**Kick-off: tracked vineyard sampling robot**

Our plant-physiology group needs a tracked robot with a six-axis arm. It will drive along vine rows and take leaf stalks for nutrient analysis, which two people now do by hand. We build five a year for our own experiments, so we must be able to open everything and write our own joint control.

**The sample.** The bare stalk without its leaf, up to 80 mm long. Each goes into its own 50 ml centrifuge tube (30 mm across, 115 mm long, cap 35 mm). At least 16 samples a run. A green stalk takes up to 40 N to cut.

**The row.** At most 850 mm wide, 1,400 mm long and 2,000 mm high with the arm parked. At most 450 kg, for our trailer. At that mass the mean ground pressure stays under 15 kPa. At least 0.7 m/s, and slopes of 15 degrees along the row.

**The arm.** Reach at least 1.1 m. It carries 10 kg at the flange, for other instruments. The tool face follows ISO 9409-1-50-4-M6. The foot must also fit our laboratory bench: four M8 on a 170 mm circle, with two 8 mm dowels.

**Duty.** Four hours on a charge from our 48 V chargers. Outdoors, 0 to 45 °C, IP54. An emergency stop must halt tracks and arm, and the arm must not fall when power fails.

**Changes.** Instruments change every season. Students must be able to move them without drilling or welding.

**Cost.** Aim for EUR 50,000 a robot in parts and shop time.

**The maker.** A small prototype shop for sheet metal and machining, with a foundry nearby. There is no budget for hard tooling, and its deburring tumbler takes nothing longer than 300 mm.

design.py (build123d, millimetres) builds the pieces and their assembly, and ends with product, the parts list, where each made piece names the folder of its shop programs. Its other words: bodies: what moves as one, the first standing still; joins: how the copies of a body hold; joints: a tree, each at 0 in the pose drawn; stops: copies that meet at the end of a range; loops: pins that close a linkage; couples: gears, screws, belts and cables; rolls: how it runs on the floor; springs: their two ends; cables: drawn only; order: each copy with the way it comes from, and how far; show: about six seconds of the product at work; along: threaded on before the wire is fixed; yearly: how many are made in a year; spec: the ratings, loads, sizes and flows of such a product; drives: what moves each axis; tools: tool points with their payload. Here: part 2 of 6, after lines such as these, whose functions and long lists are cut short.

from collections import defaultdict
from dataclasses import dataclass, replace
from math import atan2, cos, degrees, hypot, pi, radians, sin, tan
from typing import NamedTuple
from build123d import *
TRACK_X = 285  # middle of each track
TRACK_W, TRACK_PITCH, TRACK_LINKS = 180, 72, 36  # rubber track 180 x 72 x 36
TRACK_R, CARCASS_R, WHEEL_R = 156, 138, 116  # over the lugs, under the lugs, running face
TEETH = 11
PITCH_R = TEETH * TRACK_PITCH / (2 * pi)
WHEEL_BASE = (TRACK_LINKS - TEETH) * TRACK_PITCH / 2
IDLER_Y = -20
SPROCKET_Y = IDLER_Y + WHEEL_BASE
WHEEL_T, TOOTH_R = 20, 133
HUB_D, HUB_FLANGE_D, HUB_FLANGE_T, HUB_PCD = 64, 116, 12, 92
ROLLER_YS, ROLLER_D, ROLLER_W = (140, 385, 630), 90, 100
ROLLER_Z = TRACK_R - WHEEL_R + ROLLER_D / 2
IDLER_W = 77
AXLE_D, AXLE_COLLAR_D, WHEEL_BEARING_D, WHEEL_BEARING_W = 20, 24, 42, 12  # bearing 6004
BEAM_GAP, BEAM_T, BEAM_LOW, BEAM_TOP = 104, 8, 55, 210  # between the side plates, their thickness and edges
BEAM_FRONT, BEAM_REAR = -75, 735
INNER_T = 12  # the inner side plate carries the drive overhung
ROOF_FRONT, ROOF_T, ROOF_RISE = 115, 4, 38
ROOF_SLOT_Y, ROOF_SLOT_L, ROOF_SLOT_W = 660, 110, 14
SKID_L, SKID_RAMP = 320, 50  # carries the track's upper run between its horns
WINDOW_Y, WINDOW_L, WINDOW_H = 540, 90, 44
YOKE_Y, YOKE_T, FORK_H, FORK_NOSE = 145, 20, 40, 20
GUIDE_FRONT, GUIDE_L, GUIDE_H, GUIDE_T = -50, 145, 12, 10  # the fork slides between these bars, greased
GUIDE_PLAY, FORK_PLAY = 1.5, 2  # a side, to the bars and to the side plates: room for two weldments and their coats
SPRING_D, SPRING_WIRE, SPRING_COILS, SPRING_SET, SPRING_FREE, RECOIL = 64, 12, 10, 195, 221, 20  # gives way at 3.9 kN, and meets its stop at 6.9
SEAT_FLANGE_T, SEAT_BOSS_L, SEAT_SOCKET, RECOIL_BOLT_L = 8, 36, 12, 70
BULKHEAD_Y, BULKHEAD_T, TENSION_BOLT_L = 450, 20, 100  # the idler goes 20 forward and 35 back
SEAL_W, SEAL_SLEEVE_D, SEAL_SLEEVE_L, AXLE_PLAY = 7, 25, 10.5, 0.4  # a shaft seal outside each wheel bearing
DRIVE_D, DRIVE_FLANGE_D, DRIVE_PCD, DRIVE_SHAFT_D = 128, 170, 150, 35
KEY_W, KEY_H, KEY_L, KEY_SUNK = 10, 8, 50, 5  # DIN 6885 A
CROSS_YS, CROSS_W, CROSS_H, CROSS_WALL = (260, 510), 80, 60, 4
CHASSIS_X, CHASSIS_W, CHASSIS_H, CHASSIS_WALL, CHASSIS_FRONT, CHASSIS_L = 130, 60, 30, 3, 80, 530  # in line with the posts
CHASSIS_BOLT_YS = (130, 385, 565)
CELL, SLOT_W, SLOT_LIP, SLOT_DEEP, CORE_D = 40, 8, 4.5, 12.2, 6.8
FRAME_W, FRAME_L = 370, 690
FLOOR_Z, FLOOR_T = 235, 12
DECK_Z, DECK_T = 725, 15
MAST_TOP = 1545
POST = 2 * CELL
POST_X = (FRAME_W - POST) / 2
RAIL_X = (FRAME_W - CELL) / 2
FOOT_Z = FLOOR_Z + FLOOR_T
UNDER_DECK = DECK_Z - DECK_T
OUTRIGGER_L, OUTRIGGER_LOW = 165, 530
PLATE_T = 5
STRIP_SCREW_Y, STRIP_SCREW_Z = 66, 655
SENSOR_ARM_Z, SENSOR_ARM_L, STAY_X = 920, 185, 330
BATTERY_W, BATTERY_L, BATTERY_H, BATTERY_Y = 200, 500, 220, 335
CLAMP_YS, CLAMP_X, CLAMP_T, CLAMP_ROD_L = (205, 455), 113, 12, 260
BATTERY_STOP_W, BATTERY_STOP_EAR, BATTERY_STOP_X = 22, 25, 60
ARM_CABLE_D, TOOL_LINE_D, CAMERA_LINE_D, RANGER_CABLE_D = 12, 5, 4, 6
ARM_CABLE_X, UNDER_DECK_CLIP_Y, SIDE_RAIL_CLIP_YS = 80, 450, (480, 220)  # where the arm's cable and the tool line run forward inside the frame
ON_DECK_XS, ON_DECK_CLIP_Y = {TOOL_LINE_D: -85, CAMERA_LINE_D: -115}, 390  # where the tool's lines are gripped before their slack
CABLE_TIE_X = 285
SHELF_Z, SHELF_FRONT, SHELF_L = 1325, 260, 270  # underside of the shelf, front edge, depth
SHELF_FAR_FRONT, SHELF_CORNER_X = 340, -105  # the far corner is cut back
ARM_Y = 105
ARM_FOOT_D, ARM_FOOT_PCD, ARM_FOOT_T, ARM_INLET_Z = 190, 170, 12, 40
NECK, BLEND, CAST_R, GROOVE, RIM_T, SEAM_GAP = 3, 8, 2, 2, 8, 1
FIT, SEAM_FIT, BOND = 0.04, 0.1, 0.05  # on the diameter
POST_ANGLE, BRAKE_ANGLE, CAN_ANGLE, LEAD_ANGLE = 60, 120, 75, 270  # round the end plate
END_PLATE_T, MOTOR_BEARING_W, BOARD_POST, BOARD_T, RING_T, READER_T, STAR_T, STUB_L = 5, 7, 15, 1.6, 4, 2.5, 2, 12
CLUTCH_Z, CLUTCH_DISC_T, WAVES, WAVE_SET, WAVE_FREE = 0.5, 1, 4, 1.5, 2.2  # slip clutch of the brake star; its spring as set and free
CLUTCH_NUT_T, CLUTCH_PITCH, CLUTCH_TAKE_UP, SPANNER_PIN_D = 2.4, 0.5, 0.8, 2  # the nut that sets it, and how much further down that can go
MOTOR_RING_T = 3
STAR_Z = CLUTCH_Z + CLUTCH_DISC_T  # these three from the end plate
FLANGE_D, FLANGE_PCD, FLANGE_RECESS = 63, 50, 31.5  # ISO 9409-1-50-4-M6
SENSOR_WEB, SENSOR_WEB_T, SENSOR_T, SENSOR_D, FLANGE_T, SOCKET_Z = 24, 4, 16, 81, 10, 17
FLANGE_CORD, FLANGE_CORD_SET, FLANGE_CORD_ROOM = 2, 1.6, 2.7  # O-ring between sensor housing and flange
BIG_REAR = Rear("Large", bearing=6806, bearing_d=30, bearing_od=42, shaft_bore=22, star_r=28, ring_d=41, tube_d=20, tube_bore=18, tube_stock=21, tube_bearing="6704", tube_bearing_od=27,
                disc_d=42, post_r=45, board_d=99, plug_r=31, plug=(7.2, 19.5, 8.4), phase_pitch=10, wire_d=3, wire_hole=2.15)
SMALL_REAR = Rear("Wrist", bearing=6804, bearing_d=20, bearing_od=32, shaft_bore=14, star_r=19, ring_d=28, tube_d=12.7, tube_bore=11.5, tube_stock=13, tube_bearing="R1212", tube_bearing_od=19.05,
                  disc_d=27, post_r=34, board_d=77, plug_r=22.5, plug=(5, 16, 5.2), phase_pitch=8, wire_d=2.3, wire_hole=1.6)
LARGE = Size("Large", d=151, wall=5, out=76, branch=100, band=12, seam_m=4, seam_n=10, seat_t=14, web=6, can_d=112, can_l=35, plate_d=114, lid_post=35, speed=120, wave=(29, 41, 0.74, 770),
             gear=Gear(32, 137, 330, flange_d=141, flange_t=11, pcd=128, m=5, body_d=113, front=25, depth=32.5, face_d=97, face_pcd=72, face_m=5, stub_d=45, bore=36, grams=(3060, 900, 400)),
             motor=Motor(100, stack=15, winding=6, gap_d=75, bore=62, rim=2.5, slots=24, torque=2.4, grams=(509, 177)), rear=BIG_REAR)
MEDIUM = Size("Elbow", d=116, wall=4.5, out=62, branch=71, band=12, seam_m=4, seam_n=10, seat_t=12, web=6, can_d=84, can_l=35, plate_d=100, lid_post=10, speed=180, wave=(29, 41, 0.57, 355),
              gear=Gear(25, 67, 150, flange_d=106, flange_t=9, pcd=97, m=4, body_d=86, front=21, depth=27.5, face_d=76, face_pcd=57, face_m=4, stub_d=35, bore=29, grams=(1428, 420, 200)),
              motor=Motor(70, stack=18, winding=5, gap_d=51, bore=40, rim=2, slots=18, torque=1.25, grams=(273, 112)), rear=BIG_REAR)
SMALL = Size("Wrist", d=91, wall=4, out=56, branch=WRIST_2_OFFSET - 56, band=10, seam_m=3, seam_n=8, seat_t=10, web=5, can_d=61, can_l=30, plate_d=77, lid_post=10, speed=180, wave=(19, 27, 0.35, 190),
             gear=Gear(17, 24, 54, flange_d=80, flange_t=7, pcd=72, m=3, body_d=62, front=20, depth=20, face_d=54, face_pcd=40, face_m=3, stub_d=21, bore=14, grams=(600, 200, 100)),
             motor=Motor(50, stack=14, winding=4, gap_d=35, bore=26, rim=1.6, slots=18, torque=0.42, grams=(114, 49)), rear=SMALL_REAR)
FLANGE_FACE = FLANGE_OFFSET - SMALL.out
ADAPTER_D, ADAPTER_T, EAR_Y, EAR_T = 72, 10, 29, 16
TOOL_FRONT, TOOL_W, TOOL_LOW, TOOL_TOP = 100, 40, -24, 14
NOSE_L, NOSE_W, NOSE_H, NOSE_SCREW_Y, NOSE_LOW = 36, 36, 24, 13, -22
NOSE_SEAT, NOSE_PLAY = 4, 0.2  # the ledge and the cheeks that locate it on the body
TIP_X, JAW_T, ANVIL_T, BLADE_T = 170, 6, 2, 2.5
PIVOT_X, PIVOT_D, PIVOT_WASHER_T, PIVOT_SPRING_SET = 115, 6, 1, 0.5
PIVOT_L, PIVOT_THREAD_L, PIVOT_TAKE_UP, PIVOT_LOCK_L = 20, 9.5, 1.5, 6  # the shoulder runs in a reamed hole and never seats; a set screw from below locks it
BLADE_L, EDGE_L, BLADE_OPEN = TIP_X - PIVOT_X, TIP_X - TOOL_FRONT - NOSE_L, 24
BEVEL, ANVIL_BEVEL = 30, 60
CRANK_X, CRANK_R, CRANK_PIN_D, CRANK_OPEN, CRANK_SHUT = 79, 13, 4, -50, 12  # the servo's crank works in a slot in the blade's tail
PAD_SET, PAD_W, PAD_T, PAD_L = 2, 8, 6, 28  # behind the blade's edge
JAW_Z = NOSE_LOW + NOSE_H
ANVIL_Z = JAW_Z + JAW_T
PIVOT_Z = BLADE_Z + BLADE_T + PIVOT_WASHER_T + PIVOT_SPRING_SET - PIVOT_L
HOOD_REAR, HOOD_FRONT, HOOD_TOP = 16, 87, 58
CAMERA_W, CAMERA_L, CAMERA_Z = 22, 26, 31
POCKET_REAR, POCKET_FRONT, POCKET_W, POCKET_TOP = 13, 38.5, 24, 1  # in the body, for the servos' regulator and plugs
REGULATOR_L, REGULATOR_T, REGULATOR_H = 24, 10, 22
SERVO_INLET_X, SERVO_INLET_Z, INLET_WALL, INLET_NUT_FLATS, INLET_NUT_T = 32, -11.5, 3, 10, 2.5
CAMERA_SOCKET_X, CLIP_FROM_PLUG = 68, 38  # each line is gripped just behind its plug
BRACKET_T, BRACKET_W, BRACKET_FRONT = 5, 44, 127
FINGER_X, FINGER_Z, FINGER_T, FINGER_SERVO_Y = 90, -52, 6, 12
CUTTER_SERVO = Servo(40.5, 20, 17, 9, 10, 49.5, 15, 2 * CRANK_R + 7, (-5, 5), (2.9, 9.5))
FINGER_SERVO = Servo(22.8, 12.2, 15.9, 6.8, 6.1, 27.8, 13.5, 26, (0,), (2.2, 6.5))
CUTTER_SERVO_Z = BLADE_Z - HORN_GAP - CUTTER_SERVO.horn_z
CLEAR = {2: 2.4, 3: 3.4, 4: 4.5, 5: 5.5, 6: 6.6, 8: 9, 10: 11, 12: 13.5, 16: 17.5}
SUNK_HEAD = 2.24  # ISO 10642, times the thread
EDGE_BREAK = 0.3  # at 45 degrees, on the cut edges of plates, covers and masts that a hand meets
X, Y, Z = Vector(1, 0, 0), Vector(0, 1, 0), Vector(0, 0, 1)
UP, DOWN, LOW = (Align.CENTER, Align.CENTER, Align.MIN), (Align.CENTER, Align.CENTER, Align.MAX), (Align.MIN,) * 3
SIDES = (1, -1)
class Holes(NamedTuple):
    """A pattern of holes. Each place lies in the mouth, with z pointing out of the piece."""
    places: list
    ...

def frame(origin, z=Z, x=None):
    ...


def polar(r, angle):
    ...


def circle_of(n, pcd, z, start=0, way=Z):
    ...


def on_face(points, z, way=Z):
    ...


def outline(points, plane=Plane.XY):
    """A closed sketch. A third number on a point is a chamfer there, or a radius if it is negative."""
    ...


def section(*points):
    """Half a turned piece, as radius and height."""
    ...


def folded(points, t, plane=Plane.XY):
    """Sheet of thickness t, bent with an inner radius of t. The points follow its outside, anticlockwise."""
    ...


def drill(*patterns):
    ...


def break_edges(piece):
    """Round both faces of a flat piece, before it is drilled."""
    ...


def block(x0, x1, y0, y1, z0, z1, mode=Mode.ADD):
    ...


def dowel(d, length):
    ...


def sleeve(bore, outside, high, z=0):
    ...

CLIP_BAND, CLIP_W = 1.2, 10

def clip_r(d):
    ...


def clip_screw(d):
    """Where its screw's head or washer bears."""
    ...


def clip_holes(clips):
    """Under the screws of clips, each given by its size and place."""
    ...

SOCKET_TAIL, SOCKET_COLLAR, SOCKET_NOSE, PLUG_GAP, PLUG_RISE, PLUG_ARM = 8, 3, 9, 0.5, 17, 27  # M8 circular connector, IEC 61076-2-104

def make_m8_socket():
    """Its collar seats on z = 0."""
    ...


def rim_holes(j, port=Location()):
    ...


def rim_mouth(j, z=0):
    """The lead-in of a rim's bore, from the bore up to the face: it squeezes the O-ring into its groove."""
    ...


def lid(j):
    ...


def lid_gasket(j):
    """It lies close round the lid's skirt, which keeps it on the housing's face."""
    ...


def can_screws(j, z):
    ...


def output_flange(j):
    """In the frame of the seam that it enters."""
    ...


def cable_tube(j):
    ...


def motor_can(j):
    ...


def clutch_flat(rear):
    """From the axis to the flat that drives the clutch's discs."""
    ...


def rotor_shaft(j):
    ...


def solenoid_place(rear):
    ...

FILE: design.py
SOLENOID_HOLES = Holes(on_face([(-3.5, 8.5), (-3.5, -8.5)], 1.5), CLEAR[3], 1.5)


def lead_place(rear):
    return polar(rear.star_r + 3, LEAD_ANGLE)


def phase_places(j):
    """Each of the motor's three wires has a hole and a grommet of its own, straight over the winding and outside both rotor and brake star."""
    r = max(j.rear.star_r, j.motor.gap_d / 2) + 3
    return [polar(r, LEAD_ANGLE + k * degrees(j.rear.phase_pitch / r)) for k in (-1, 0, 1)]


def end_plate_holes(j):
    """The plate's upper face is z = 0."""
    solenoid = [solenoid_place(j.rear) * p * Pos(0, 0, -1.5) for p in SOLENOID_HOLES.places]
    return [Holes(can_screws(j, 0), CLEAR[3], END_PLATE_T + 2), Holes(circle_of(3, 2 * j.rear.post_r, 0, POST_ANGLE) + solenoid, 3, END_PLATE_T + 2, "tapped"),
            Holes(on_face(phase_places(j), 0), 4, END_PLATE_T + 2)]


def end_plate(j):
    seat, spigot, t, w = j.rear.bearing_od / 2 + 0.01, j.motor.d / 2, END_PLATE_T, MOTOR_BEARING_W
    with BuildPart() as plate:
        revolve(section((seat - 1.5, -w - 1.5), (seat + 2.5, -w - 1.5), (seat + 2.5, -t - 2), (spigot, -t - 2, 0.3), (spigot, -t), (j.plate_d / 2, -t), (j.plate_d / 2, 0, 0.4), (seat, 0, 0.4), (seat, -w), (seat - 1.5, -w)), Axis.Z)
        drill(*end_plate_holes(j))
    return plate.part


def brake_star(rear):
    """It turns freely on the shaft, ground on both faces and squeezed between two discs. When the pin catches it in motion it slips."""
    with BuildPart() as star:
        with BuildSketch():
            Circle(rear.star_r - 5)
            with PolarLocations(rear.star_r - 4.2, 6, BRAKE_ANGLE + 30):
                RectangleRounded(8, 4, 1)
            Circle(rear.seat_d / 2 + 0.1, mode=Mode.SUBTRACT)
        extrude(amount=STAR_T)
    return star.part


def clutch_disc(rear):
    with BuildPart() as disc:
        Cylinder(rear.disc_d / 2, CLUTCH_DISC_T, align=UP)
        with BuildSketch():
            Circle(rear.seat_d / 2 + 0.1)
            with Locations((clutch_flat(rear) + 0.1, 0)):
                Rectangle(5, rear.seat_d, align=(Align.MIN, Align.CENTER), mode=Mode.SUBTRACT)
        extrude(amount=CLUTCH_DISC_T, mode=Mode.SUBTRACT)
    return disc.part


def wave_spring(j):
    """At its free height, about the middle of its gap: it is drawn into the disc and the nut that it presses on."""
    bore, outside, t, _ = j.wave
    rims = [Edge.make_spline([Vector(*polar(d / 2, a), (WAVE_FREE - t) / 2 * cos(radians(WAVES * a)) - t / 2) for a in range(0, 360, 15)], periodic=True, parameters=list(range(25))) for d in (bore, outside)]
    with BuildPart() as spring:
        extrude(Face.make_surface_from_curves(*rims), t, dir=Z)
    return spring.part


def spanner_holes(rear):
    """Outside the motor's encoder ring, so that a pin spanner still reaches them when the ring is on."""
    return Holes(circle_of(4, rear.ring_d + SPANNER_PIN_D + 1, CLUTCH_NUT_T, 45), SPANNER_PIN_D, CLUTCH_NUT_T)


def clutch_nut(rear):
    """After the clutch is run in, it is turned down until the star slips at a measured 3.9 N m in base and shoulder, 1.8 in the elbow and 0.6 in the wrists, or up to 6 % more,
    and secured with wicking thread lock. That is at least 1.5 times what the arm and its payload weigh on the motor (2.6, 1.2, 0.25), and below what the brake's pin and, for a moment, the reducer bear."""
    bore, rim = rear.seat_d / 2, rear.ring_d / 2 + 2 * SPANNER_PIN_D
    with BuildPart() as piece:
        revolve(section((bore, 0), (rim, 0), (rim, CLUTCH_NUT_T, 0.3), (bore, CLUTCH_NUT_T)), Axis.Z)
        drill(spanner_holes(rear))
    return piece.part


BRAKE_PIN, BRAKE_PIN_D, BRAKE_STROKE = frame((-7, 0, STAR_Z + STAR_T / 2), -X), 3, 4


def make_brake_solenoid():
    with BuildPart() as solenoid:
        block(-7, 7, -5, 5, 0, 8.5)
        block(-7, 0, -11.5, 11.5, 0, 1.5)
        drill(SOLENOID_HOLES, Holes([BRAKE_PIN], BRAKE_PIN_D + 0.1, 11))
    return solenoid.part


def make_brake_pin():
    """Drawn with the power on, clear of the star; its spring drives it between two teeth when the power drops."""
    return dowel(BRAKE_PIN_D, 13.5)


def make_lead_bush():
    with BuildPart() as bush:
        revolve(section((1.55, -END_PLATE_T - 2), (2.1, -END_PLATE_T - 2, 0.3), (2.1, 0), (2.8, 0), (2.8, 1), (1.55, 1)), Axis.Z)
    return bush.part


def motor_encoder_ring(rear):
    return sleeve(rear.ring_seat_d + BOND, rear.ring_d, MOTOR_RING_T)


def ring_screw(r):
    """The set screw of the output's encoder ring, at that radius."""
    return Rot(0, 0, 130) * frame((r, 0, RING_T / 2), X)


def ring_thread(rear):
    return Holes([ring_screw(rear.ring_d / 2)], 2, (rear.ring_d - rear.tube_d) / 2 + 0.1)


def output_encoder_ring(rear):
    with BuildPart() as ring:
        add(sleeve(rear.tube_d + BOND, rear.ring_d, RING_T))
        drill(ring_thread(rear))
    return ring.part


def reader_place(rear):
    return Pos(-(rear.ring_d / 2 - 2.5), 0, 0)


def make_encoder_reader():
    with BuildPart() as reader:
        Box(5, 7, READER_T, align=UP)
    return reader.part


def board_holes(rear):
    return Holes(circle_of(3, 2 * rear.post_r, BOARD_T, POST_ANGLE), 3.2, BOARD_T)


def board_sockets(rear):
    """The middles of the power and the data socket: on top for the leads from the cable tube, and underneath, facing the branch, for the others."""
    length, r = rear.plug[1], rear.board_d / 2
    return {"tube": [(-rear.plug_r, length / 4), (-rear.plug_r - 3, -length / 4 - 6)], "branch": [(r - length / 2 - 2, 0), (r - 9, -length / 2 - 4)]}


def driver_board(rear):
    with BuildPart() as board:
        Cylinder(rear.board_d / 2, BOARD_T, align=UP)
        Hole(rear.tube_d / 2 + 1.5)
        drill(board_holes(rear), Holes(on_face([(k * rear.phase_pitch, lead_place(rear)[1]) for k in (-1, 0, 1)], BOARD_T), rear.wire_hole, BOARD_T))
    return board.part


def make_large_lid():
    return lid(LARGE)


def make_large_lid_gasket():
    return lid_gasket(LARGE)


def make_large_output_flange():
    return output_flange(LARGE)


def make_large_cable_tube():
    return cable_tube(LARGE)


def make_large_motor_can():
    return motor_can(LARGE)


def make_large_rotor_shaft():
    return rotor_shaft(LARGE)


def make_large_end_plate():
    return end_plate(LARGE)


def make_elbow_lid():
    return lid(MEDIUM)


def make_elbow_lid_gasket():
    return lid_gasket(MEDIUM)


def make_elbow_output_flange():
    return output_flange(MEDIUM)


def make_elbow_cable_tube():
    return cable_tube(MEDIUM)


def make_elbow_motor_can():
    return motor_can(MEDIUM)


def make_elbow_rotor_shaft():
    return rotor_shaft(MEDIUM)


def make_elbow_end_plate():
    return end_plate(MEDIUM)


def make_wrist_lid():
    return lid(SMALL)


def make_wrist_lid_gasket():
    return lid_gasket(SMALL)


def make_wrist_output_flange():
    return output_flange(SMALL)


def make_wrist_cable_tube():
    return cable_tube(SMALL)


def make_wrist_motor_can():
    return motor_can(SMALL)


def make_wrist_rotor_shaft():
    return rotor_shaft(SMALL)


def make_wrist_end_plate():
    return end_plate(SMALL)


def make_large_brake_star():
    return brake_star(BIG_REAR)


def make_large_clutch_disc():
    return clutch_disc(BIG_REAR)


def make_wrist_clutch_disc():
    return clutch_disc(SMALL_REAR)


def make_large_clutch_nut():
    return clutch_nut(BIG_REAR)


def make_wrist_clutch_nut():
    return clutch_nut(SMALL_REAR)


def make_large_driver_board():
    return driver_board(BIG_REAR)


def make_wrist_brake_star():
    return brake_star(SMALL_REAR)


def make_wrist_driver_board():
    return driver_board(SMALL_REAR)


# ================================================================ Arm: tool flange, in the frame of the last seam

SENSOR_REAR = SENSOR_WEB + SENSOR_WEB_T
SENSOR_FRONT = SENSOR_REAR + SENSOR_T
SENSOR_SCREWS = Holes(circle_of(6, 56, -SENSOR_WEB), CLEAR[3], SENSOR_WEB_T)
SOCKET_HOLE = Holes([frame((0, SMALL.r, -SOCKET_Z), Y)], 8, RIM_T + 1, "tapped", pitch=1)
FLANGE_SCREWS = Holes(circle_of(6, 74, -SENSOR_FRONT - FLANGE_T, 0, -Z), CLEAR[3], FLANGE_T, sink=SUNK_HEAD * 3)
FLANGE_THREADS = Holes(circle_of(4, FLANGE_PCD, -FLANGE_FACE, 45, -Z), 6, 11.5, "blind")
FLANGE_PIN = Holes(circle_of(1, FLANGE_PCD, -FLANGE_FACE, 0, -Z), 6, 6, "seat")
SENSOR_THREADS = [Holes(circle_of(6, 56, -SENSOR_REAR), 3, 7), Holes(circle_of(6, 74, -SENSOR_FRONT, 0, -Z), 3, 7)]


def make_sensor_housing():
    j, seal, floor = SMALL, SENSOR_D / 2 + FLANGE_CORD_ROOM, FLANGE_CORD_SET - SENSOR_FRONT
    with BuildPart() as cup:
        revolve(section(*rim_mouth(j), (j.r - GROOVE, 0), (j.r - GROOVE, -j.band), (j.r, -j.band), (j.r, 0.5 - SENSOR_FRONT, 0.4), (seal, 0.5 - SENSOR_FRONT), (seal, floor),
                        (SENSOR_D / 2 + 0.1, floor), (SENSOR_D / 2 + 0.1, -SENSOR_REAR),
                        (12, -SENSOR_REAR), (12, -SENSOR_WEB), (j.spigot_r, -SENSOR_WEB)), Axis.Z)
        drill(rim_holes(j), SENSOR_SCREWS, SOCKET_HOLE)
    return cup.part


def make_force_torque_sensor():
    with BuildPart() as sensor:
        revolve(section((0, -SENSOR_REAR), (SENSOR_D / 2, -SENSOR_REAR, 1), (SENSOR_D / 2, -SENSOR_FRONT, 0.5), (0, -SENSOR_FRONT)), Axis.Z)
        drill(*SENSOR_THREADS)
    return sensor.part


def make_tool_flange():
    step = -SENSOR_FRONT - FLANGE_T
    with BuildPart() as flange:
        revolve(section((0, -SENSOR_FRONT), (SMALL.r, -SENSOR_FRONT, 0.4), (SMALL.r, step, 2), (FLANGE_D / 2, step), (FLANGE_D / 2, -FLANGE_FACE, 0.5), (FLANGE_RECESS / 2, -FLANGE_FACE, 0.5), (FLANGE_RECESS / 2, step), (0, step)), Axis.Z)
        drill(FLANGE_SCREWS, FLANGE_THREADS, FLANGE_PIN)
    return flange.part


# ================================================================ Leaf tool

ADAPTER_SCREWS = Holes(circle_of(4, FLANGE_PCD, ADAPTER_T, 45), CLEAR[6], ADAPTER_T, sink=SUNK_HEAD * 6)  # ISO 9409-1-50-4-M6
ADAPTER_PIN = Holes(circle_of(1, FLANGE_PCD, 0, 0, -Z), 6.1, ADAPTER_T)
ADAPTER_THREADS = Holes(on_face([(0, s * EAR_Y) for s in SIDES], ADAPTER_T), 5, ADAPTER_T, "tapped")
EAR_HOLES = Holes([frame((ADAPTER_T + EAR_T, s * EAR_Y, 0), X) for s in SIDES], CLEAR[5], EAR_T)
NOSE_SCREWS = Holes([frame((TOOL_FRONT + NOSE_L, s * NOSE_SCREW_Y, -12), X) for s in SIDES], CLEAR[4], NOSE_L)
NOSE_INSERTS = Holes([frame((TOOL_FRONT, s * NOSE_SCREW_Y, -12), X) for s in SIDES], 5, 10)
ANVIL_SCREWS = [(114, -14), (130, -14)]
NOSE_HOLES = [Holes(on_face(ANVIL_SCREWS, JAW_Z), 3, 7.5, "blind"), Holes([Pos(PIVOT_X, 0, JAW_Z)], PIVOT_D, JAW_Z - PIVOT_Z + PIVOT_TAKE_UP, "seat"),
              Holes([frame((PIVOT_X, 0, NOSE_LOW), -Z)], 5, PIVOT_Z - PIVOT_TAKE_UP - NOSE_LOW, "tapped")]
HOOD_SCREWS = [(22, 0), (33, 0)]
BRACKET_SCREWS = [(x, s * 16) for x in (20, 76) for s in SIDES]
SERVO_LEAD = (51, -14)
TAPPING_PILOT = {2.2: 1.7, 2.9: 2.3, 3.9: 3}
SERVO_INLET = frame((SERVO_INLET_X, -TOOL_W / 2, SERVO_INLET_Z), -Y, X)
CAMERA_SOCKET = frame((CAMERA_SOCKET_X, -CAMERA_W / 2, CAMERA_Z), -Y, -X)
TOOL_SOCKETS = {TOOL_LINE_D: SERVO_INLET, CAMERA_LINE_D: CAMERA_SOCKET}
TOOL_CLIPS = {d: socket * Pos(CLIP_FROM_PLUG, 0, PLUG_RISE - clip_r(d)) * Rot(0, 0, -90) for d, socket in TOOL_SOCKETS.items()}


def clip_boss(d):
    """On the tool's far side, with the pilot hole of the clip's screw"""
    place, far = TOOL_CLIPS[d], clip_screw(d).position.X + CLIP_W / 2
    with Locations(place * Pos(-clip_r(d), 0, 0)):
        Box(far + clip_r(d), CLIP_W + 2, -TOOL_W / 2 - place.position.Y, align=(Align.MIN, Align.CENTER, Align.MAX))
    drill(Holes(clip_holes([(d, place)]), TAPPING_PILOT[3.9], 8.5))


def servo_screws(servo, z=0):
    return on_face([(servo.axis - servo.length / 2 + s * servo.holes / 2, y) for s in SIDES for y in servo.rows], z)


def horn_screws(servo, z=0):
    return circle_of(2, servo.horn_d - 6, z, 90)


def servo_case(servo):
    near, far = servo.axis, servo.axis - servo.length
    with BuildPart() as case:
        block(far, near, -servo.width / 2, servo.width / 2, -servo.down, servo.up)
        ear = (servo.holes - servo.length) / 2 + servo.screw[0]
        block(far - ear, near + ear, -servo.width / 2, servo.width / 2, 0, 2)
        with Locations((0, 0, servo.up)):
            Cylinder(5.8, 1.5, align=UP)
        drill(Holes(servo_screws(servo, 2), servo.screw[0] + 0.2, 2), Holes([Pos(0, 0, servo.up + 1.5)], 5.2, 4))
    return case.part


FINGER_HORN_THREADS = Holes(horn_screws(FINGER_SERVO, FINGER_SERVO.horn_z), 2, 3)
CRANK_THREAD = Holes([Pos(0, CRANK_R, CUTTER_SERVO.horn_z)], 3, 3)


def servo_horn(servo, threads, arms):
    with BuildPart() as horn:
        with BuildSketch(Plane.XY.offset(servo.horn_z)):
            SlotOverall(servo.horn_d, 7, rotation=90)
            if arms == 1:
                with Locations((0, -3.5)):
                    Rectangle(7, servo.horn_d, align=(Align.CENTER, Align.MAX), mode=Mode.SUBTRACT)
        extrude(amount=-3)
        with Locations((0, 0, servo.up - 2.3)):
            Cylinder(2.5, servo.horn_z - servo.up, align=UP)
        drill(threads)
    return horn.part


def make_tool_adapter():
    spigot = (FLANGE_RECESS - FIT) / 2
    with BuildPart() as adapter:
        revolve(section((0, -5), (spigot, -5, 0.5), (spigot, 0), (ADAPTER_D / 2, 0, 0.5), (ADAPTER_D / 2, ADAPTER_T, 0.5), (0, ADAPTER_T)), Axis.Z)
        drill(ADAPTER_SCREWS, ADAPTER_PIN, ADAPTER_THREADS)
    return adapter.part


def make_tool_body():
    servo, seat, half, cheek, nut_half = CUTTER_SERVO, Pos(CRANK_X, 0, CUTTER_SERVO_Z), TOOL_W / 2, NOSE_W / 2 + NOSE_PLAY, INLET_NUT_FLATS / 2 + 0.3
    with BuildPart() as body:
        clip_boss(TOOL_LINE_D)
        block(0, TOOL_FRONT, -BRACKET_W / 2 - 0.5, 0, TOOL_LOW - BRACKET_T, TOOL_LOW, Mode.SUBTRACT)  # clear of the finger bracket
        extrude(outline([(ADAPTER_T, TOOL_LOW), (TOOL_FRONT + NOSE_SEAT, TOOL_LOW), (TOOL_FRONT + NOSE_SEAT, JAW_Z - 1), (TOOL_FRONT, JAW_Z - 1), (TOOL_FRONT, ANVIL_Z - 3), (62, ANVIL_Z - 3), (56, TOOL_TOP), (ADAPTER_T, TOOL_TOP)], Plane.XZ), half, both=True)
        with BuildSketch(Plane.YZ.offset(ADAPTER_T)):
            SlotCenterToCenter(2 * EAR_Y, 14)
        extrude(amount=EAR_T)
        block(TOOL_FRONT, TOOL_FRONT + NOSE_SEAT, -cheek, cheek, NOSE_LOW, JAW_Z, Mode.SUBTRACT)  # the nose's seat
        block(40, TOOL_FRONT, -servo.width / 2 - 0.3, servo.width / 2 + 0.3, CUTTER_SERVO_Z, TOOL_TOP, Mode.SUBTRACT)  # room for the servo's ears
        block(CRANK_X + servo.axis - servo.length - 0.3, CRANK_X + servo.axis + 0.3, -servo.width / 2 - 0.3, servo.width / 2 + 0.3, TOOL_LOW, TOOL_TOP, Mode.SUBTRACT)
        block(POCKET_REAR, POCKET_FRONT, -POCKET_W / 2, POCKET_W / 2, TOOL_LOW, POCKET_TOP, Mode.SUBTRACT)
        block(SERVO_INLET_X - nut_half, SERVO_INLET_X + nut_half, INLET_WALL - half, 0, TOOL_LOW, SERVO_INLET_Z + nut_half + 1, Mode.SUBTRACT)  # holds the inlet's nut
        block(SERVO_INLET_X, SERVO_LEAD[0] + 3, INLET_WALL - half, 3, TOOL_LOW, TOOL_LOW + 7, Mode.SUBTRACT)  # way of both servos' leads, open below
        drill(EAR_HOLES, NOSE_INSERTS, Holes([SERVO_INLET], 8.3, INLET_WALL), Holes([seat * p for p in servo_screws(servo)], TAPPING_PILOT[2.9], 9),
              Holes(on_face(HOOD_SCREWS, TOOL_TOP) + on_face(BRACKET_SCREWS, TOOL_LOW, -Z), TAPPING_PILOT[2.9], 11))
    return body.part


def make_servo_regulator():
    with BuildPart() as regulator:
        with Locations(((POCKET_REAR + POCKET_FRONT) / 2, (POCKET_W - REGULATOR_T) / 2, POCKET_TOP)):
            Box(REGULATOR_L, REGULATOR_T, REGULATOR_H, align=DOWN)
    return regulator.part


def make_cutter_nose():
    with BuildPart() as nose:
        block(TOOL_FRONT, TOOL_FRONT + NOSE_L, -NOSE_W / 2, NOSE_W / 2, NOSE_LOW, JAW_Z)
        drill(NOSE_SCREWS, *NOSE_HOLES)
    return nose.part


def pivot_hole(t, x=PIVOT_X):
    return Holes([Pos(x, 0, t)], PIVOT_D, t, "reamed")


def anvil_screws(t):
    return Holes(on_face(ANVIL_SCREWS, t), CLEAR[3], t)


def fixed_jaw(t):
    """The outline that anvil and holding jaw share. Round the pivot is the land on which the blade rides; the notch at the heel lets the grinding wheel run out."""
    heel, half = TIP_X - EDGE_L, NOSE_W / 2
    with BuildPart() as jaw:
        extrude(outline([(TOOL_FRONT + 1, -half, -2), (heel + 2, -half, -4), (TIP_X, -7, -2), (TIP_X, 0), (heel, 0), (heel, -2.5, -1), (heel - 4, -2.5, -1),
                         (heel - 4, 8, -2), (heel - 14, half, -2), (TOOL_FRONT + 1, half, -2)]), t)
        drill(anvil_screws(t), pivot_hole(t))
    return jaw.part


def make_holding_jaw():
    """Under the anvil and flush with its edge: the flat face against which the pad holds the stalk."""
    return fixed_jaw(JAW_T)


def make_anvil():
    with BuildPart() as anvil:
        add(fixed_jaw(ANVIL_T))
        extrude(outline([(0, ANVIL_T), (0, 0), (-ANVIL_T / tan(radians(ANVIL_BEVEL)), 0)], Plane.YZ.offset(TIP_X - EDGE_L)), EDGE_L, mode=Mode.SUBTRACT)
    return anvil.part


def crank_pin(angle):
    """Seen from the blade's pivot: how far it is, and by how much it has turned the blade."""
    x, y = polar(CRANK_R, angle)
    return hypot(PIVOT_X - CRANK_X - x, y), -degrees(atan2(y, PIVOT_X - CRANK_X - x))


BLADE_TAIL = Rot(0, 0, 180 + crank_pin(CRANK_OPEN)[1] - BLADE_OPEN)


def blade_blank():
    heel, near, far = BLADE_L - EDGE_L, crank_pin(0)[0] - 0.7, crank_pin(CRANK_OPEN)[0] + 0.7
    with BuildPart() as blank:
        with BuildSketch():
            Circle(9)
            add(outline([(0, 0), (10, 5), (heel, 5), (heel, 0), (BLADE_L, 0), (BLADE_L, PAD_SET + PAD_W + 1, -1), (heel - 4, 15, -10), (0, 8.5)]))
            with Locations(BLADE_TAIL * Pos(far / 2, 0)):
                SlotCenterToCenter(far, CRANK_PIN_D + 6)
            with Locations(BLADE_TAIL * Pos((near + far) / 2, 0)):
                SlotCenterToCenter(far - near, CRANK_PIN_D + 0.2, mode=Mode.SUBTRACT)
        extrude(amount=BLADE_T)
        drill(pivot_hole(BLADE_T, 0))
    return blank.part


def make_blade():
    """Like the anvil it is ground flat on both faces after hardening, so that the two edges meet all along."""
    with BuildPart() as blade:
        add(blade_blank())
        extrude(outline([(0, 0), (BLADE_T / tan(radians(BEVEL)), BLADE_T), (0, BLADE_T)], Plane.YZ.offset(BLADE_L - EDGE_L)), EDGE_L, mode=Mode.SUBTRACT)
    return blade.part

def make_pivot_spring():
    """Disc spring at its free height of 0.8: it is drawn into the screw's head, and holds the blade down on the anvil with 120 N."""
    with BuildPart() as spring:
        revolve(section((3.1, 0.45), (6.25, 0), (6.25, 0.35), (3.1, 0.8)), Axis.Z)
    return spring.part


def make_holding_pad():
    """Under the blade: it presses the stalk against the holding jaw before the cut is through, and until the blade opens."""
    with BuildPart() as pad:
        block(BLADE_L - 2 - PAD_L, BLADE_L - 2, PAD_SET, PAD_SET + PAD_W, -PAD_T, 0)
    return pad.part


CAMERA_SCREWS = Holes([frame((HOOD_FRONT - x, TOOL_W / 2, CAMERA_Z), Y) for x in (7, 19)], CLEAR[3], (TOOL_W - CAMERA_W) / 2)
CAMERA_THREADS = Holes([p * Pos(0, 0, -CAMERA_SCREWS.depth) for p in CAMERA_SCREWS.places], 3, 7)


def make_camera_hood():
    with BuildPart() as hood:
        extrude(outline([(HOOD_REAR, TOOL_TOP), (50, TOOL_TOP), (54, TOOL_TOP + 3), (HOOD_FRONT, TOOL_TOP + 3, -2), (HOOD_FRONT, HOOD_TOP - 12, -3), (HOOD_REAR, HOOD_TOP, -3)], Plane.XZ), TOOL_W / 2, both=True)
        block(HOOD_FRONT - CAMERA_L, HOOD_FRONT, -CAMERA_W / 2 - 0.3, CAMERA_W / 2, CAMERA_Z - CAMERA_W / 2 - 0.3, CAMERA_Z + CAMERA_W / 2 + 0.3, Mode.SUBTRACT)
        block(HOOD_FRONT - CAMERA_L, HOOD_FRONT, -TOOL_W / 2, 0, CAMERA_Z - 10, CAMERA_Z + 10, Mode.SUBTRACT)  # way of the camera's socket and plug
        clip_boss(CAMERA_LINE_D)
        drill(CAMERA_SCREWS, Holes(on_face(HOOD_SCREWS, HOOD_TOP), 6.5, HOOD_TOP - TOOL_TOP - 4), Holes(on_face(HOOD_SCREWS, TOOL_TOP + 4), 3.2, 4))
    return hood.part


def make_camera():
    socket = make_m8_socket()
    with BuildPart() as camera:
        block(HOOD_FRONT - CAMERA_L, HOOD_FRONT, -CAMERA_W / 2, CAMERA_W / 2, CAMERA_Z - CAMERA_W / 2, CAMERA_Z + CAMERA_W / 2)
        with Locations(frame((HOOD_FRONT, 0, CAMERA_Z), X)):
            Cylinder(7, 4, align=UP)
        with Locations(CAMERA_SOCKET):
            add(socket)
        drill(CAMERA_THREADS)
    return camera.part


FINGER_SEAT = frame((FINGER_X, FINGER_SERVO_Y, FINGER_Z), Y, X)


def make_finger_bracket():
    servo, under, half = FINGER_SERVO, TOOL_LOW - BRACKET_T, BRACKET_W / 2
    with BuildPart() as bracket:
        extrude(outline([(ADAPTER_T + 3, -half, -3), (BRACKET_FRONT, -half, -5), (BRACKET_FRONT, half, -5), (ADAPTER_T + 3, half, -3)], Plane.XY.offset(under)), BRACKET_T)
        block(45, 66, -4, 22, FINGER_Z - 10, under)
        block(66, 103, FINGER_SERVO_Y - 6, FINGER_SERVO_Y, FINGER_Z - 10, FINGER_Z + 10)
        block(FINGER_X + servo.axis - servo.length - 0.2, FINGER_X + servo.axis + 0.2, 0, FINGER_SERVO_Y, FINGER_Z - servo.width / 2 - 0.3, FINGER_Z + servo.width / 2 + 0.3, Mode.SUBTRACT)
        block(SERVO_LEAD[0] - 1, SERVO_LEAD[0] + 1, -half, SERVO_LEAD[1], under, TOOL_LOW, Mode.SUBTRACT)  # the servo's lead is laid in from the side, with its plug on
        drill(Holes(on_face([SERVO_LEAD, (PIVOT_X, 0)], TOOL_LOW), 6, BRACKET_T))  # for that lead, and for the key of the pivot's set screw
        drill(Holes(on_face(BRACKET_SCREWS, TOOL_LOW), 3.2, BRACKET_T), Holes([FINGER_SEAT * p for p in servo_screws(servo)], TAPPING_PILOT[2.2], 6))
    return bracket.part


def make_leaf_finger():
    """On its servo's horn; x is forward and y is down."""
    with BuildPart() as finger:
        with BuildSketch():
            Circle(20)
            add(outline([(15, 5), (47, 54, -8), (100, 75, -2), (97, 83, -2), (39, 64, -12), (-2, 17)]))
            Circle(6.5, mode=Mode.SUBTRACT)
        extrude(amount=FINGER_T)
        drill(Holes(horn_screws(FINGER_SERVO, FINGER_T), CLEAR[2], FINGER_T))
    return finger.part


# ================================================================ Undercarriage; flat pieces have x along the robot and y up

def round_the_track(s):
    """The frame at s along the pitch line from the rear, with y outward from the line of the wheels' centres."""
    turn, half = pi * PITCH_R, WHEEL_BASE / 2
    s = (s + turn / 2) % (TRACK_LINKS * TRACK_PITCH)
    back, s = divmod(s, turn + WHEEL_BASE)
    return Rot(0, 0, 180 * back) * Pos(half - max(s - turn, 0), 0) * Rot(0, 0, 180 * min(s / turn, 1) - 180)


def make_rubber_track():
    lug = [(10, -30), (36, -30), (52, -10), (TRACK_W / 2 - 1, -10), (TRACK_W / 2 - 1, 26), (42, 26), (28, 8), (10, 8)]
    links = [k * TRACK_PITCH for k in range(TRACK_LINKS)]
    with BuildPart() as tread:
        for side, shift in ((1, 0), (-1, TRACK_PITCH / 2)):
            with BuildPart(mode=Mode.PRIVATE) as one:
                extrude(outline([(s, side * across) for across, s in lug], Plane.XZ.offset(-TRACK_R)), TRACK_R - CARCASS_R + 6)
            with Locations(*[round_the_track(s + shift) for s in links]):
                add(one.part)
        with BuildSketch():
            SlotCenterToCenter(WHEEL_BASE, 2 * TRACK_R - 0.02)
        extrude(amount=TRACK_W, both=True, mode=Mode.INTERSECT)
    with BuildPart() as track:
        with BuildSketch():
            SlotCenterToCenter(WHEEL_BASE, 2 * CARCASS_R)
            SlotCenterToCenter(WHEEL_BASE, 2 * WHEEL_R, mode=Mode.SUBTRACT)
        extrude(amount=TRACK_W / 2, both=True)
        add(tread.part)
        with BuildPart(mode=Mode.PRIVATE) as horn:  # guide horn on each steel core
            extrude(outline([(-13, WHEEL_R + 3), (-7, WHEEL_R - 18), (7, WHEEL_R - 18), (13, WHEEL_R + 3)]), 5.5, both=True)
        with Locations(*[round_the_track(s + TRACK_PITCH / 2) * Pos(0, 0, side * 19.5) for s in links for side in SIDES]):
            add(horn.part)
        with Locations(*[round_the_track(s) * Pos(0, WHEEL_R + 10, 0) for s in links]):
            Box(32, 30, WHEEL_T + 3, mode=Mode.SUBTRACT)  # for the sprocket's teeth
    return track.part


def side_plate_holes(t):
    return Holes(on_face([(y, ROLLER_Z) for y in ROLLER_YS], t), CLEAR[12], t)


def side_plate(rear):
    return outline([(BEAM_FRONT, 125, -25), (70, BEAM_LOW, -40), *rear, (BEAM_FRONT, BEAM_TOP, -35)])


def make_outer_side_plate():
    with BuildPart() as plate:
        with BuildSketch():
            add(side_plate([(BEAM_REAR, BEAM_LOW, -25), (BEAM_REAR, BEAM_TOP)]))
            with Locations((WINDOW_Y, TRACK_R + 5)):
                RectangleRounded(WINDOW_L, WINDOW_H, 10, mode=Mode.SUBTRACT)  # a ratchet and socket go in here, on to the head of the tension bolt
        extrude(amount=BEAM_T)
        drill(side_plate_holes(BEAM_T))
    return plate.part


DRIVE_THREADS = Holes([Pos(SPROCKET_Y, TRACK_R) * p for p in circle_of(6, DRIVE_PCD, INNER_T)], 8, INNER_T, "tapped")


def make_inner_side_plate():
    with BuildPart() as plate:
        with BuildSketch():
            add(side_plate([(BEAM_REAR, BEAM_LOW, -25), (SPROCKET_Y, TRACK_R - 85), (SPROCKET_Y, BEAM_TOP)]))
            with Locations((SPROCKET_Y, TRACK_R)):
                Circle(DRIVE_FLANGE_D / 2 + 6)
                Circle(DRIVE_D / 2 + 0.3, mode=Mode.SUBTRACT)
        extrude(amount=INNER_T)
        drill(side_plate_holes(INNER_T), DRIVE_THREADS)
    return plate.part


def make_beam_roof():
    half, eave = BEAM_GAP / 2 + BEAM_T - 3, 16
    top = half - (ROOF_RISE - eave) / tan(radians(30))
    with BuildPart() as roof:
        extrude(folded([(half, 0), (half, eave), (top, ROOF_RISE), (-top, ROOF_RISE), (-half, eave), (-half, 0)], ROOF_T), BEAM_REAR - ROOF_FRONT)
        for s in SIDES:
            with BuildSketch(frame((s * (half + top) / 2, (eave + ROOF_RISE) / 2, BEAM_REAR - ROOF_SLOT_Y), (*polar(1, 90 - s * 30), 0), Z)):
                SlotOverall(ROOF_SLOT_L, ROOF_SLOT_W)
            extrude(amount=-ROOF_T, mode=Mode.SUBTRACT)
    return roof.part


def make_track_skid():
    high = TRACK_R + WHEEL_R - 0.5 - BEAM_TOP - ROOF_RISE
    half = [(SKID_L / 2, 0), (SKID_L / 2, high / 2), (SKID_L / 2 - SKID_RAMP, high, -60)]
    with BuildPart() as skid:
        extrude(outline(half + [(-x, *rest) for x, *rest in half[::-1]]), WHEEL_T)
    return skid.part


def make_fork_guide():
    with BuildPart() as bar:
        extrude(outline([(0, -GUIDE_H / 2, 2), (GUIDE_L, -GUIDE_H / 2, 2), (GUIDE_L, GUIDE_H / 2, 2), (0, GUIDE_H / 2, 2)]), GUIDE_T)
    return bar.part


BULKHEAD_THREAD = Holes([Pos(0, 0, BULKHEAD_T)], 16, BULKHEAD_T, "tapped")


def make_bulkhead():
    with BuildPart() as plate:
        Box(BEAM_GAP, 90, BULKHEAD_T, align=UP)
        drill(BULKHEAD_THREAD)
    return plate.part


def box_tube(w, h, wall, length):
    with BuildPart() as tube:
        with BuildSketch():
            RectangleRounded(w, h, 2 * wall)
            RectangleRounded(w - 2 * wall, h - 2 * wall, wall, mode=Mode.SUBTRACT)
        extrude(amount=length)
    return tube.part


CROSS_L = 2 * (TRACK_X - BEAM_GAP / 2 - INNER_T)
CROSS_VENT = Holes([frame((0, -CROSS_H / 2, CROSS_L / 2), -Y)], 6, CROSS_WALL + 1)
CHASSIS_HOLES = [Holes([frame((0, s * CHASSIS_H / 2, CHASSIS_FRONT + CHASSIS_L - y), s * Y) for y in CHASSIS_BOLT_YS], d, CHASSIS_WALL)
                 for s, d in ((1, CLEAR[8] + 1), (-1, 22))]  # the bolts clamp the upper wall alone; their nuts go in from below


def make_cross_tube():
    with BuildPart() as tube:
        add(box_tube(CROSS_W, CROSS_H, CROSS_WALL, CROSS_L))
        drill(CROSS_VENT)
    return tube.part


def make_chassis_rail():
    with BuildPart() as tube:
        add(box_tube(CHASSIS_W, CHASSIS_H, CHASSIS_WALL, CHASSIS_L))
        drill(*CHASSIS_HOLES)
    return tube.part


FORK_HOLE = Holes([Pos(0, 0, BEAM_T)], CLEAR[10], BEAM_T, sink=SUNK_HEAD * 10 + 0.4)


def make_fork_arm():
    rear = YOKE_Y + YOKE_T + 6 - IDLER_Y
    with BuildPart() as arm:
        extrude(outline([(-FORK_NOSE, -FORK_H / 2, -6), (rear, -FORK_H / 2, 3), (rear, FORK_H / 2, 3), (-FORK_NOSE, FORK_H / 2, -6)]), BEAM_T)
        drill(FORK_HOLE)
    return arm.part


YOKE_W = BEAM_GAP - 2 * BEAM_T - 2 * FORK_PLAY
YOKE_HOLE = Holes([Pos(0, 0, YOKE_T)], CLEAR[16], YOKE_T)


def make_fork_yoke():
    with BuildPart() as yoke:
        Box(YOKE_W, FORK_H, YOKE_T, align=UP)
        Cylinder(SPRING_D / 2 + 0.5, YOKE_T, align=UP)  # the spring's seat, which passes over the front roller's waist
        drill(YOKE_HOLE)
    return yoke.part


SEAT_THREAD = Holes([Pos(0, 0, SPRING_SET - RECOIL)], 16, 35, "blind")


def make_spring_seat():
    """Its stem guides the spring and stops the yoke; the tension bolt's tip sits in the socket behind."""
    stem, flange, end = SPRING_D / 2 - SPRING_WIRE - 1.5, SPRING_D / 2 + 0.5, -SEAT_FLANGE_T - SEAT_BOSS_L
    with BuildPart() as seat:
        revolve(section((0, SPRING_SET - RECOIL), (stem, SPRING_SET - RECOIL, 1), (stem, 0), (flange, 0, 0.5), (flange, -SEAT_FLANGE_T, 0.5), (stem, -SEAT_FLANGE_T), (stem, end, 1),
                        (8.5, end, 1), (8.5, end + SEAT_SOCKET), (0, end + SEAT_SOCKET)), Axis.Z)
        drill(SEAT_THREAD)
    return seat.part


def make_recoil_spring():
    return sleeve(SPRING_D - 2 * SPRING_WIRE, SPRING_D, SPRING_SET)


WHEEL_HOLES = Holes(circle_of(6, HUB_PCD, WHEEL_T), CLEAR[10], WHEEL_T)
HUB_THREADS = Holes(circle_of(6, HUB_PCD, -WHEEL_T / 2), 10, HUB_FLANGE_T, "tapped")


def make_sprocket():
    with BuildPart() as wheel:
        with BuildSketch():
            Circle(WHEEL_R)
            with PolarLocations(0, TEETH):
                add(outline([(WHEEL_R - 4, -15), (TOOTH_R, -6, -3), (TOOTH_R, 6, -3), (WHEEL_R - 4, 15)]))
            Circle(HUB_D / 2 + 0.2, mode=Mode.SUBTRACT)
        extrude(amount=WHEEL_T)
        drill(WHEEL_HOLES)
    return wheel.part


def make_idler_disc():
    with BuildPart() as wheel:
        with BuildSketch():
            Circle(WHEEL_R)
            with PolarLocations(78, 6, 30):
                Circle(19, mode=Mode.SUBTRACT)
            Circle(HUB_D / 2 + 0.2, mode=Mode.SUBTRACT)
        extrude(amount=WHEEL_T)
        drill(WHEEL_HOLES)
    return wheel.part


def hub_outside(half):
    face = -WHEEL_T / 2
    return [(HUB_D / 2, -half, 1), (HUB_D / 2, face - HUB_FLANGE_T), (HUB_FLANGE_D / 2, face - HUB_FLANGE_T, 1), (HUB_FLANGE_D / 2, face, 1), (HUB_D / 2, face), (HUB_D / 2, half, 1)]


def bearing_floor(span):
    """Along an axle that goes between two plates so far apart: collar, bearing, and the seal's sleeve, which ends flush with the axle and so keeps the bearing in."""
    return (span - AXLE_PLAY) / 2 - SEAL_SLEEVE_L - WHEEL_BEARING_W


def bearing_bores(half, span, bore):
    seat, floor = WHEEL_BEARING_D / 2 - 0.01, bearing_floor(span)
    return [(seat, half, 0.6), (seat, floor), (bore, floor), (bore, -floor), (seat, -floor), (seat, -half, 0.6)]


SPROCKET_HUB_W = 60
KEYWAY_TO = DRIVE_SHAFT_D / 2 + KEY_H - KEY_SUNK + 0.3


def sprocket_hub_section():
    bore = (DRIVE_SHAFT_D + FIT) / 2
    return section(*hub_outside(SPROCKET_HUB_W / 2), (bore, SPROCKET_HUB_W / 2, 0.6), (bore, -SPROCKET_HUB_W / 2, 0.6))


def make_sprocket_hub():
    with BuildPart() as hub:
        revolve(sprocket_hub_section(), Axis.Z)
        block(0, KEYWAY_TO, -KEY_W / 2, KEY_W / 2, -SPROCKET_HUB_W / 2, SPROCKET_HUB_W / 2, Mode.SUBTRACT)
        drill(HUB_THREADS)
    return hub.part


def make_idler_hub():
    with BuildPart() as hub:
        revolve(section(*hub_outside(IDLER_W / 2), *bearing_bores(IDLER_W / 2, YOKE_W, 18)), Axis.Z)
        drill(HUB_THREADS)
    return hub.part


ROLLER_WAIST_D, ROLLER_WAIST_W = 50, 56  # clears the guide horns


def make_roller():
    r, half, gap = ROLLER_D / 2, ROLLER_W / 2, ROLLER_WAIST_W / 2
    with BuildPart() as roller:
        revolve(section((r, -half, 2), (r, -gap), (ROLLER_WAIST_D / 2, -gap), (ROLLER_WAIST_D / 2, gap), (r, gap), (r, half, 2), *bearing_bores(half, BEAM_GAP, 17)), Axis.Z)
    return roller.part


def axle_threads(span, m):
    return Holes([frame((0, 0, s * (span - AXLE_PLAY) / 2), s * Z) for s in SIDES], m, 2 * m - 2 * (m > 10), "blind")


ROLLER_AXLE_THREADS, IDLER_AXLE_THREADS = axle_threads(BEAM_GAP, 12), axle_threads(YOKE_W, 10)


def axle(span, threads):
    half, shoulder, seat = (span - AXLE_PLAY) / 2, bearing_floor(span), AXLE_D / 2 + 0.005
    with BuildPart() as shaft:
        revolve(section((0, -half), (seat, -half, 0.6), (seat, -shoulder), (AXLE_COLLAR_D / 2, -shoulder), (AXLE_COLLAR_D / 2, shoulder), (seat, shoulder), (seat, half, 0.6), (0, half)), Axis.Z)
        drill(threads)
    return shaft.part


def make_roller_axle():
    return axle(BEAM_GAP, ROLLER_AXLE_THREADS)


def make_idler_axle():
    return axle(YOKE_W, IDLER_AXLE_THREADS)


def make_wheel_seal():
    """At its free sizes, with its outer face on z = 0: the rim is squeezed in the wheel, and the lip presses on the sleeve."""
    rim, lip = WHEEL_BEARING_D / 2 + 0.1, SEAL_SLEEVE_D / 2
    with BuildPart() as seal:
        revolve(section((lip + 0.2, 0), (rim, 0), (rim, -SEAL_W, 0.6), (rim - 2, -SEAL_W), (rim - 2, -2), (lip + 2.5, -2), (lip + 2.5, 0.5 - SEAL_W), (lip + 0.8, 0.5 - SEAL_W), (lip - 0.3, 2 - SEAL_W), (lip + 0.8, -2)), Axis.Z)
    return seal.part


DRIVE_SEAT = -BEAM_GAP / 2
DRIVE_HOLES = Holes(circle_of(6, DRIVE_PCD, DRIVE_SEAT + 8), CLEAR[8], 8)
DRIVE_END_THREAD = Holes([Pos(0, 0, SPROCKET_HUB_W / 2 - 2)], 12, 28)
KEY_PLACE = frame((DRIVE_SHAFT_D / 2 - KEY_SUNK, 0, 0), X, Z)


def make_track_drive():
    """Planetary gear, brushless motor, brake and encoder in one case; z = 0 is the middle of the track"""
    with BuildPart() as drive:
        revolve(section((0, -270), (48, -270, 5), (48, -236), (55, -236, 2), (55, -140), (DRIVE_D / 2, -140, 3), (DRIVE_D / 2, DRIVE_SEAT), (DRIVE_FLANGE_D / 2, DRIVE_SEAT), (DRIVE_FLANGE_D / 2, DRIVE_SEAT + 8, 1),
                        (45, DRIVE_SEAT + 8), (45, -34, 2), (22.8, -34), (22.8, -90), (0, -90)), Axis.Z)
        drill(DRIVE_HOLES)
    return drive.part


def make_track_drive_shaft():
    half = SPROCKET_HUB_W / 2
    with BuildPart() as shaft:
        revolve(section((0, -89.7), (22.5, -89.7), (22.5, -half), (DRIVE_SHAFT_D / 2, -half), (DRIVE_SHAFT_D / 2, half - 2, 1), (0, half - 2)), Axis.Z)
        with BuildSketch(Plane(KEY_PLACE)):
            SlotOverall(KEY_L, KEY_W)
        extrude(amount=KEY_H, mode=Mode.SUBTRACT)
        drill(DRIVE_END_THREAD)
    return shaft.part


def make_parallel_key():
    with BuildPart() as key:
        with BuildSketch():
            SlotOverall(KEY_L, KEY_W)
        extrude(amount=KEY_H)
    return key.part


# ================================================================ Frame

def cells(nx, ny):
    return [((i - (nx - 1) / 2) * CELL, (k - (ny - 1) / 2) * CELL) for i in range(nx) for k in range(ny)]


def profile_section(nx, ny):
    """nx by ny cells, each with a core for M8; a slot on every outer side and a void between neighbours."""
    half, floor = CELL / 2, CELL / 2 - SLOT_DEEP
    slot = [(5.6, floor), (10, floor + 4.4), (10, half - SLOT_LIP), (SLOT_W / 2, half - SLOT_LIP), (SLOT_W / 2, half - 0.8), (SLOT_W / 2 + 0.8, half)]
    void = [(5.6, floor), (15.5, floor + 9.9), (15.5, half)]
    both = lambda side: outline(side + [(-x, y) for x, y in side[::-1]])
    centres = cells(nx, ny)
    with BuildSketch() as profile:
        RectangleRounded(nx * CELL, ny * CELL, 3)
        for x, y in centres:
            for angle, (dx, dy) in ((0, (0, 1)), (90, (-1, 0)), (180, (0, -1)), (270, (1, 0))):
                with Locations(Pos(x, y) * Rot(0, 0, angle)):
                    add(both(void if (x + dx * CELL, y + dy * CELL) in centres else slot), mode=Mode.SUBTRACT)
        with Locations(*centres):
            Circle(CORE_D / 2, mode=Mode.SUBTRACT)
        with GridLocations(nx * CELL - 9.6, ny * CELL - 9.6, 2, 2):
            Rectangle(5, 5, mode=Mode.SUBTRACT)
    return profile.sketch


PROFILES = {  # cells across, cells high, length
    "Post": (2, 2, UNDER_DECK - FOOT_Z),
    "Mast": (2, 2, MAST_TOP - FOOT_Z),
    "Cross rail": (1, 2, FRAME_W - 2 * POST),
    "Side rail": (1, 2, FRAME_L - 2 * POST),
    "Upper outrigger": (1, 3, OUTRIGGER_L),
    "Lower outrigger": (1, 2, OUTRIGGER_L),
    "Shelf arm": (1, 1, FRAME_L - POST - SHELF_FRONT),
    "Short shelf arm": (1, 1, FRAME_L - POST - SHELF_FAR_FRONT),
    "Shelf rail": (1, 1, FRAME_W / 2 - CELL - SHELF_CORNER_X),
    "Sensor arm": (1, 1, SENSOR_ARM_L),
}
POST_THREADS = [Holes(on_face(cells(2, 2), 0, -Z), 8, 24, "tapped"), Holes(on_face(cells(2, 2), UNDER_DECK - FOOT_Z), 8, 24, "tapped")]


def profile(name, *threads):
    nx, ny, length = PROFILES[name]
    with BuildPart() as bar:
        extrude(profile_section(nx, ny), length)
        drill(*threads)
    return bar.part


def make_post():
    return profile("Post", *POST_THREADS)


def make_mast():
    with BuildPart() as mast:
        add(profile("Mast", POST_THREADS[0]))
        chamfer(mast.faces().sort_by(Axis.Z)[-1].edges(), EDGE_BREAK)  # its open top: milled round the outside, and scraped by hand in the slots and hollows
    return mast.part


def make_cross_rail():
    return profile("Cross rail")


def make_side_rail():
    return profile("Side rail")


def make_upper_outrigger():
    return profile("Upper outrigger")


def make_lower_outrigger():
    return profile("Lower outrigger")


def make_shelf_arm():
    return profile("Shelf arm")


def make_short_shelf_arm():
    return profile("Short shelf arm")


def make_shelf_rail():
    return profile("Shelf rail")


TIE_HOLE = Holes([frame((12, CELL / 2, CABLE_TIE_X - FRAME_W / 2), Y)], 5, CELL)  # the arm's rear face lies on the cabinet, so the cable tie goes through it


def make_sensor_arm():
    return profile("Sensor arm", TIE_HOLE)


BRACKET_HOLES = Holes([frame((CELL / 2, PLATE_T, 0), Y), frame((PLATE_T, CELL / 2, 0), X)], CLEAR[8], PLATE_T)


def make_corner_bracket():
    with BuildPart() as bracket:
        extrude(outline([(0, 0), (CELL - 2, 0), (CELL - 2, PLATE_T), (PLATE_T, CELL - 2), (0, CELL - 2)]), 18, both=True)
        block(PLATE_T, CELL, PLATE_T, CELL, -15, 15, Mode.SUBTRACT)
        drill(BRACKET_HOLES)
    return bracket.part


def post_cores(y):
    return [(s * POST_X + dx, y + dy) for s in SIDES for dx, dy in cells(2, 2)]


FLOOR_POST_HOLES = Holes(on_face(post_cores(CELL) + post_cores(FRAME_L - CELL), 0, -Z), CLEAR[8], FLOOR_T)
FLOOR_BOLTS = Holes(on_face([(s * CHASSIS_X, y) for s in SIDES for y in CHASSIS_BOLT_YS], FLOOR_T), CLEAR[8], FLOOR_T, sink=SUNK_HEAD * 8 + 0.4)
CLAMP_THREADS = Holes(on_face([(s * CLAMP_X, y) for s in SIDES for y in CLAMP_YS], FLOOR_T), 8, FLOOR_T, "tapped")
BATTERY_STOP_HOLES = Holes(on_face([(s * BATTERY_STOP_X, -BATTERY_STOP_W / 2) for s in SIDES], CLAMP_T), CLEAR[8], CLAMP_T)
BATTERY_STOPS = [Pos(0, BATTERY_Y, FLOOR_T) * Rot(0, 0, turn) * Pos(0, 2 - BATTERY_L / 2) for turn in (0, 180)]  # on the floor plate
BATTERY_STOP_THREADS = Holes([stop * p * Pos(0, 0, -CLAMP_T) for stop in BATTERY_STOPS for p in BATTERY_STOP_HOLES.places], 8, FLOOR_T, "tapped")
DECK_POST_HOLES = Holes(on_face(post_cores(CELL), DECK_T), CLEAR[8], DECK_T)
DECK_RAIL_HOLES = Holes(on_face([(s * RAIL_X, y) for s in SIDES for y in (130, 280, 430, 570)], DECK_T), CLEAR[8], DECK_T)
DECK_THREADS = Holes([Pos(0, ARM_Y) * p for p in circle_of(4, ARM_FOOT_PCD, DECK_T, 45)], 8, DECK_T, "tapped")
DECK_DOWELS = Holes([Pos(0, ARM_Y) * p for p in circle_of(2, ARM_FOOT_PCD, DECK_T)], 8, DECK_T, "reamed")
ON_DECK_CLIPS = {d: frame((x, ON_DECK_CLIP_Y, DECK_T), Z, -X) for d, x in ON_DECK_XS.items()}
UNDER_DECK_CLIP = frame((ARM_CABLE_X, UNDER_DECK_CLIP_Y, 0), -Z, -X)
DECK_CLIPS = [*ON_DECK_CLIPS.items(), (ARM_CABLE_D, UNDER_DECK_CLIP)]
DECK_CLIP_THREADS = Holes(clip_holes(DECK_CLIPS), 4, 10.5, "blind")


def plate(x0, x1, y0, y1, t, *holes):
    with BuildPart() as piece:
        extrude(outline([(x0, y0, -3), (x1, y0, -3), (x1, y1, -3), (x0, y1, -3)]), t)
        break_edges(piece)
        drill(*holes)
    return piece.part


def make_floor_plate():
    return plate(-FRAME_W / 2, FRAME_W / 2, 0, FRAME_L, FLOOR_T, FLOOR_POST_HOLES, FLOOR_BOLTS, CLAMP_THREADS, BATTERY_STOP_THREADS)


def make_deck_plate():
    return plate(-FRAME_W / 2, FRAME_W / 2, 0, FRAME_L - POST - 0.5, DECK_T, DECK_POST_HOLES, DECK_RAIL_HOLES, DECK_THREADS, DECK_DOWELS, DECK_CLIP_THREADS)


UPPER_OUTRIGGER_Z, LOWER_OUTRIGGER_Z = UNDER_DECK - 1.5 * CELL, OUTRIGGER_LOW + CELL
OUTRIGGER_CORES = [(CELL / 2, UPPER_OUTRIGGER_Z + s * CELL) for s in SIDES] + [(1.5 * CELL, LOWER_OUTRIGGER_Z + s * CELL / 2) for s in SIDES]
END_CAP_HOLES = Holes(on_face(OUTRIGGER_CORES, PLATE_T), CLEAR[6], PLATE_T)
END_CAP_THREAD = Holes(on_face([(STRIP_SCREW_Y, STRIP_SCREW_Z)], PLATE_T), 5, PLATE_T, "tapped")
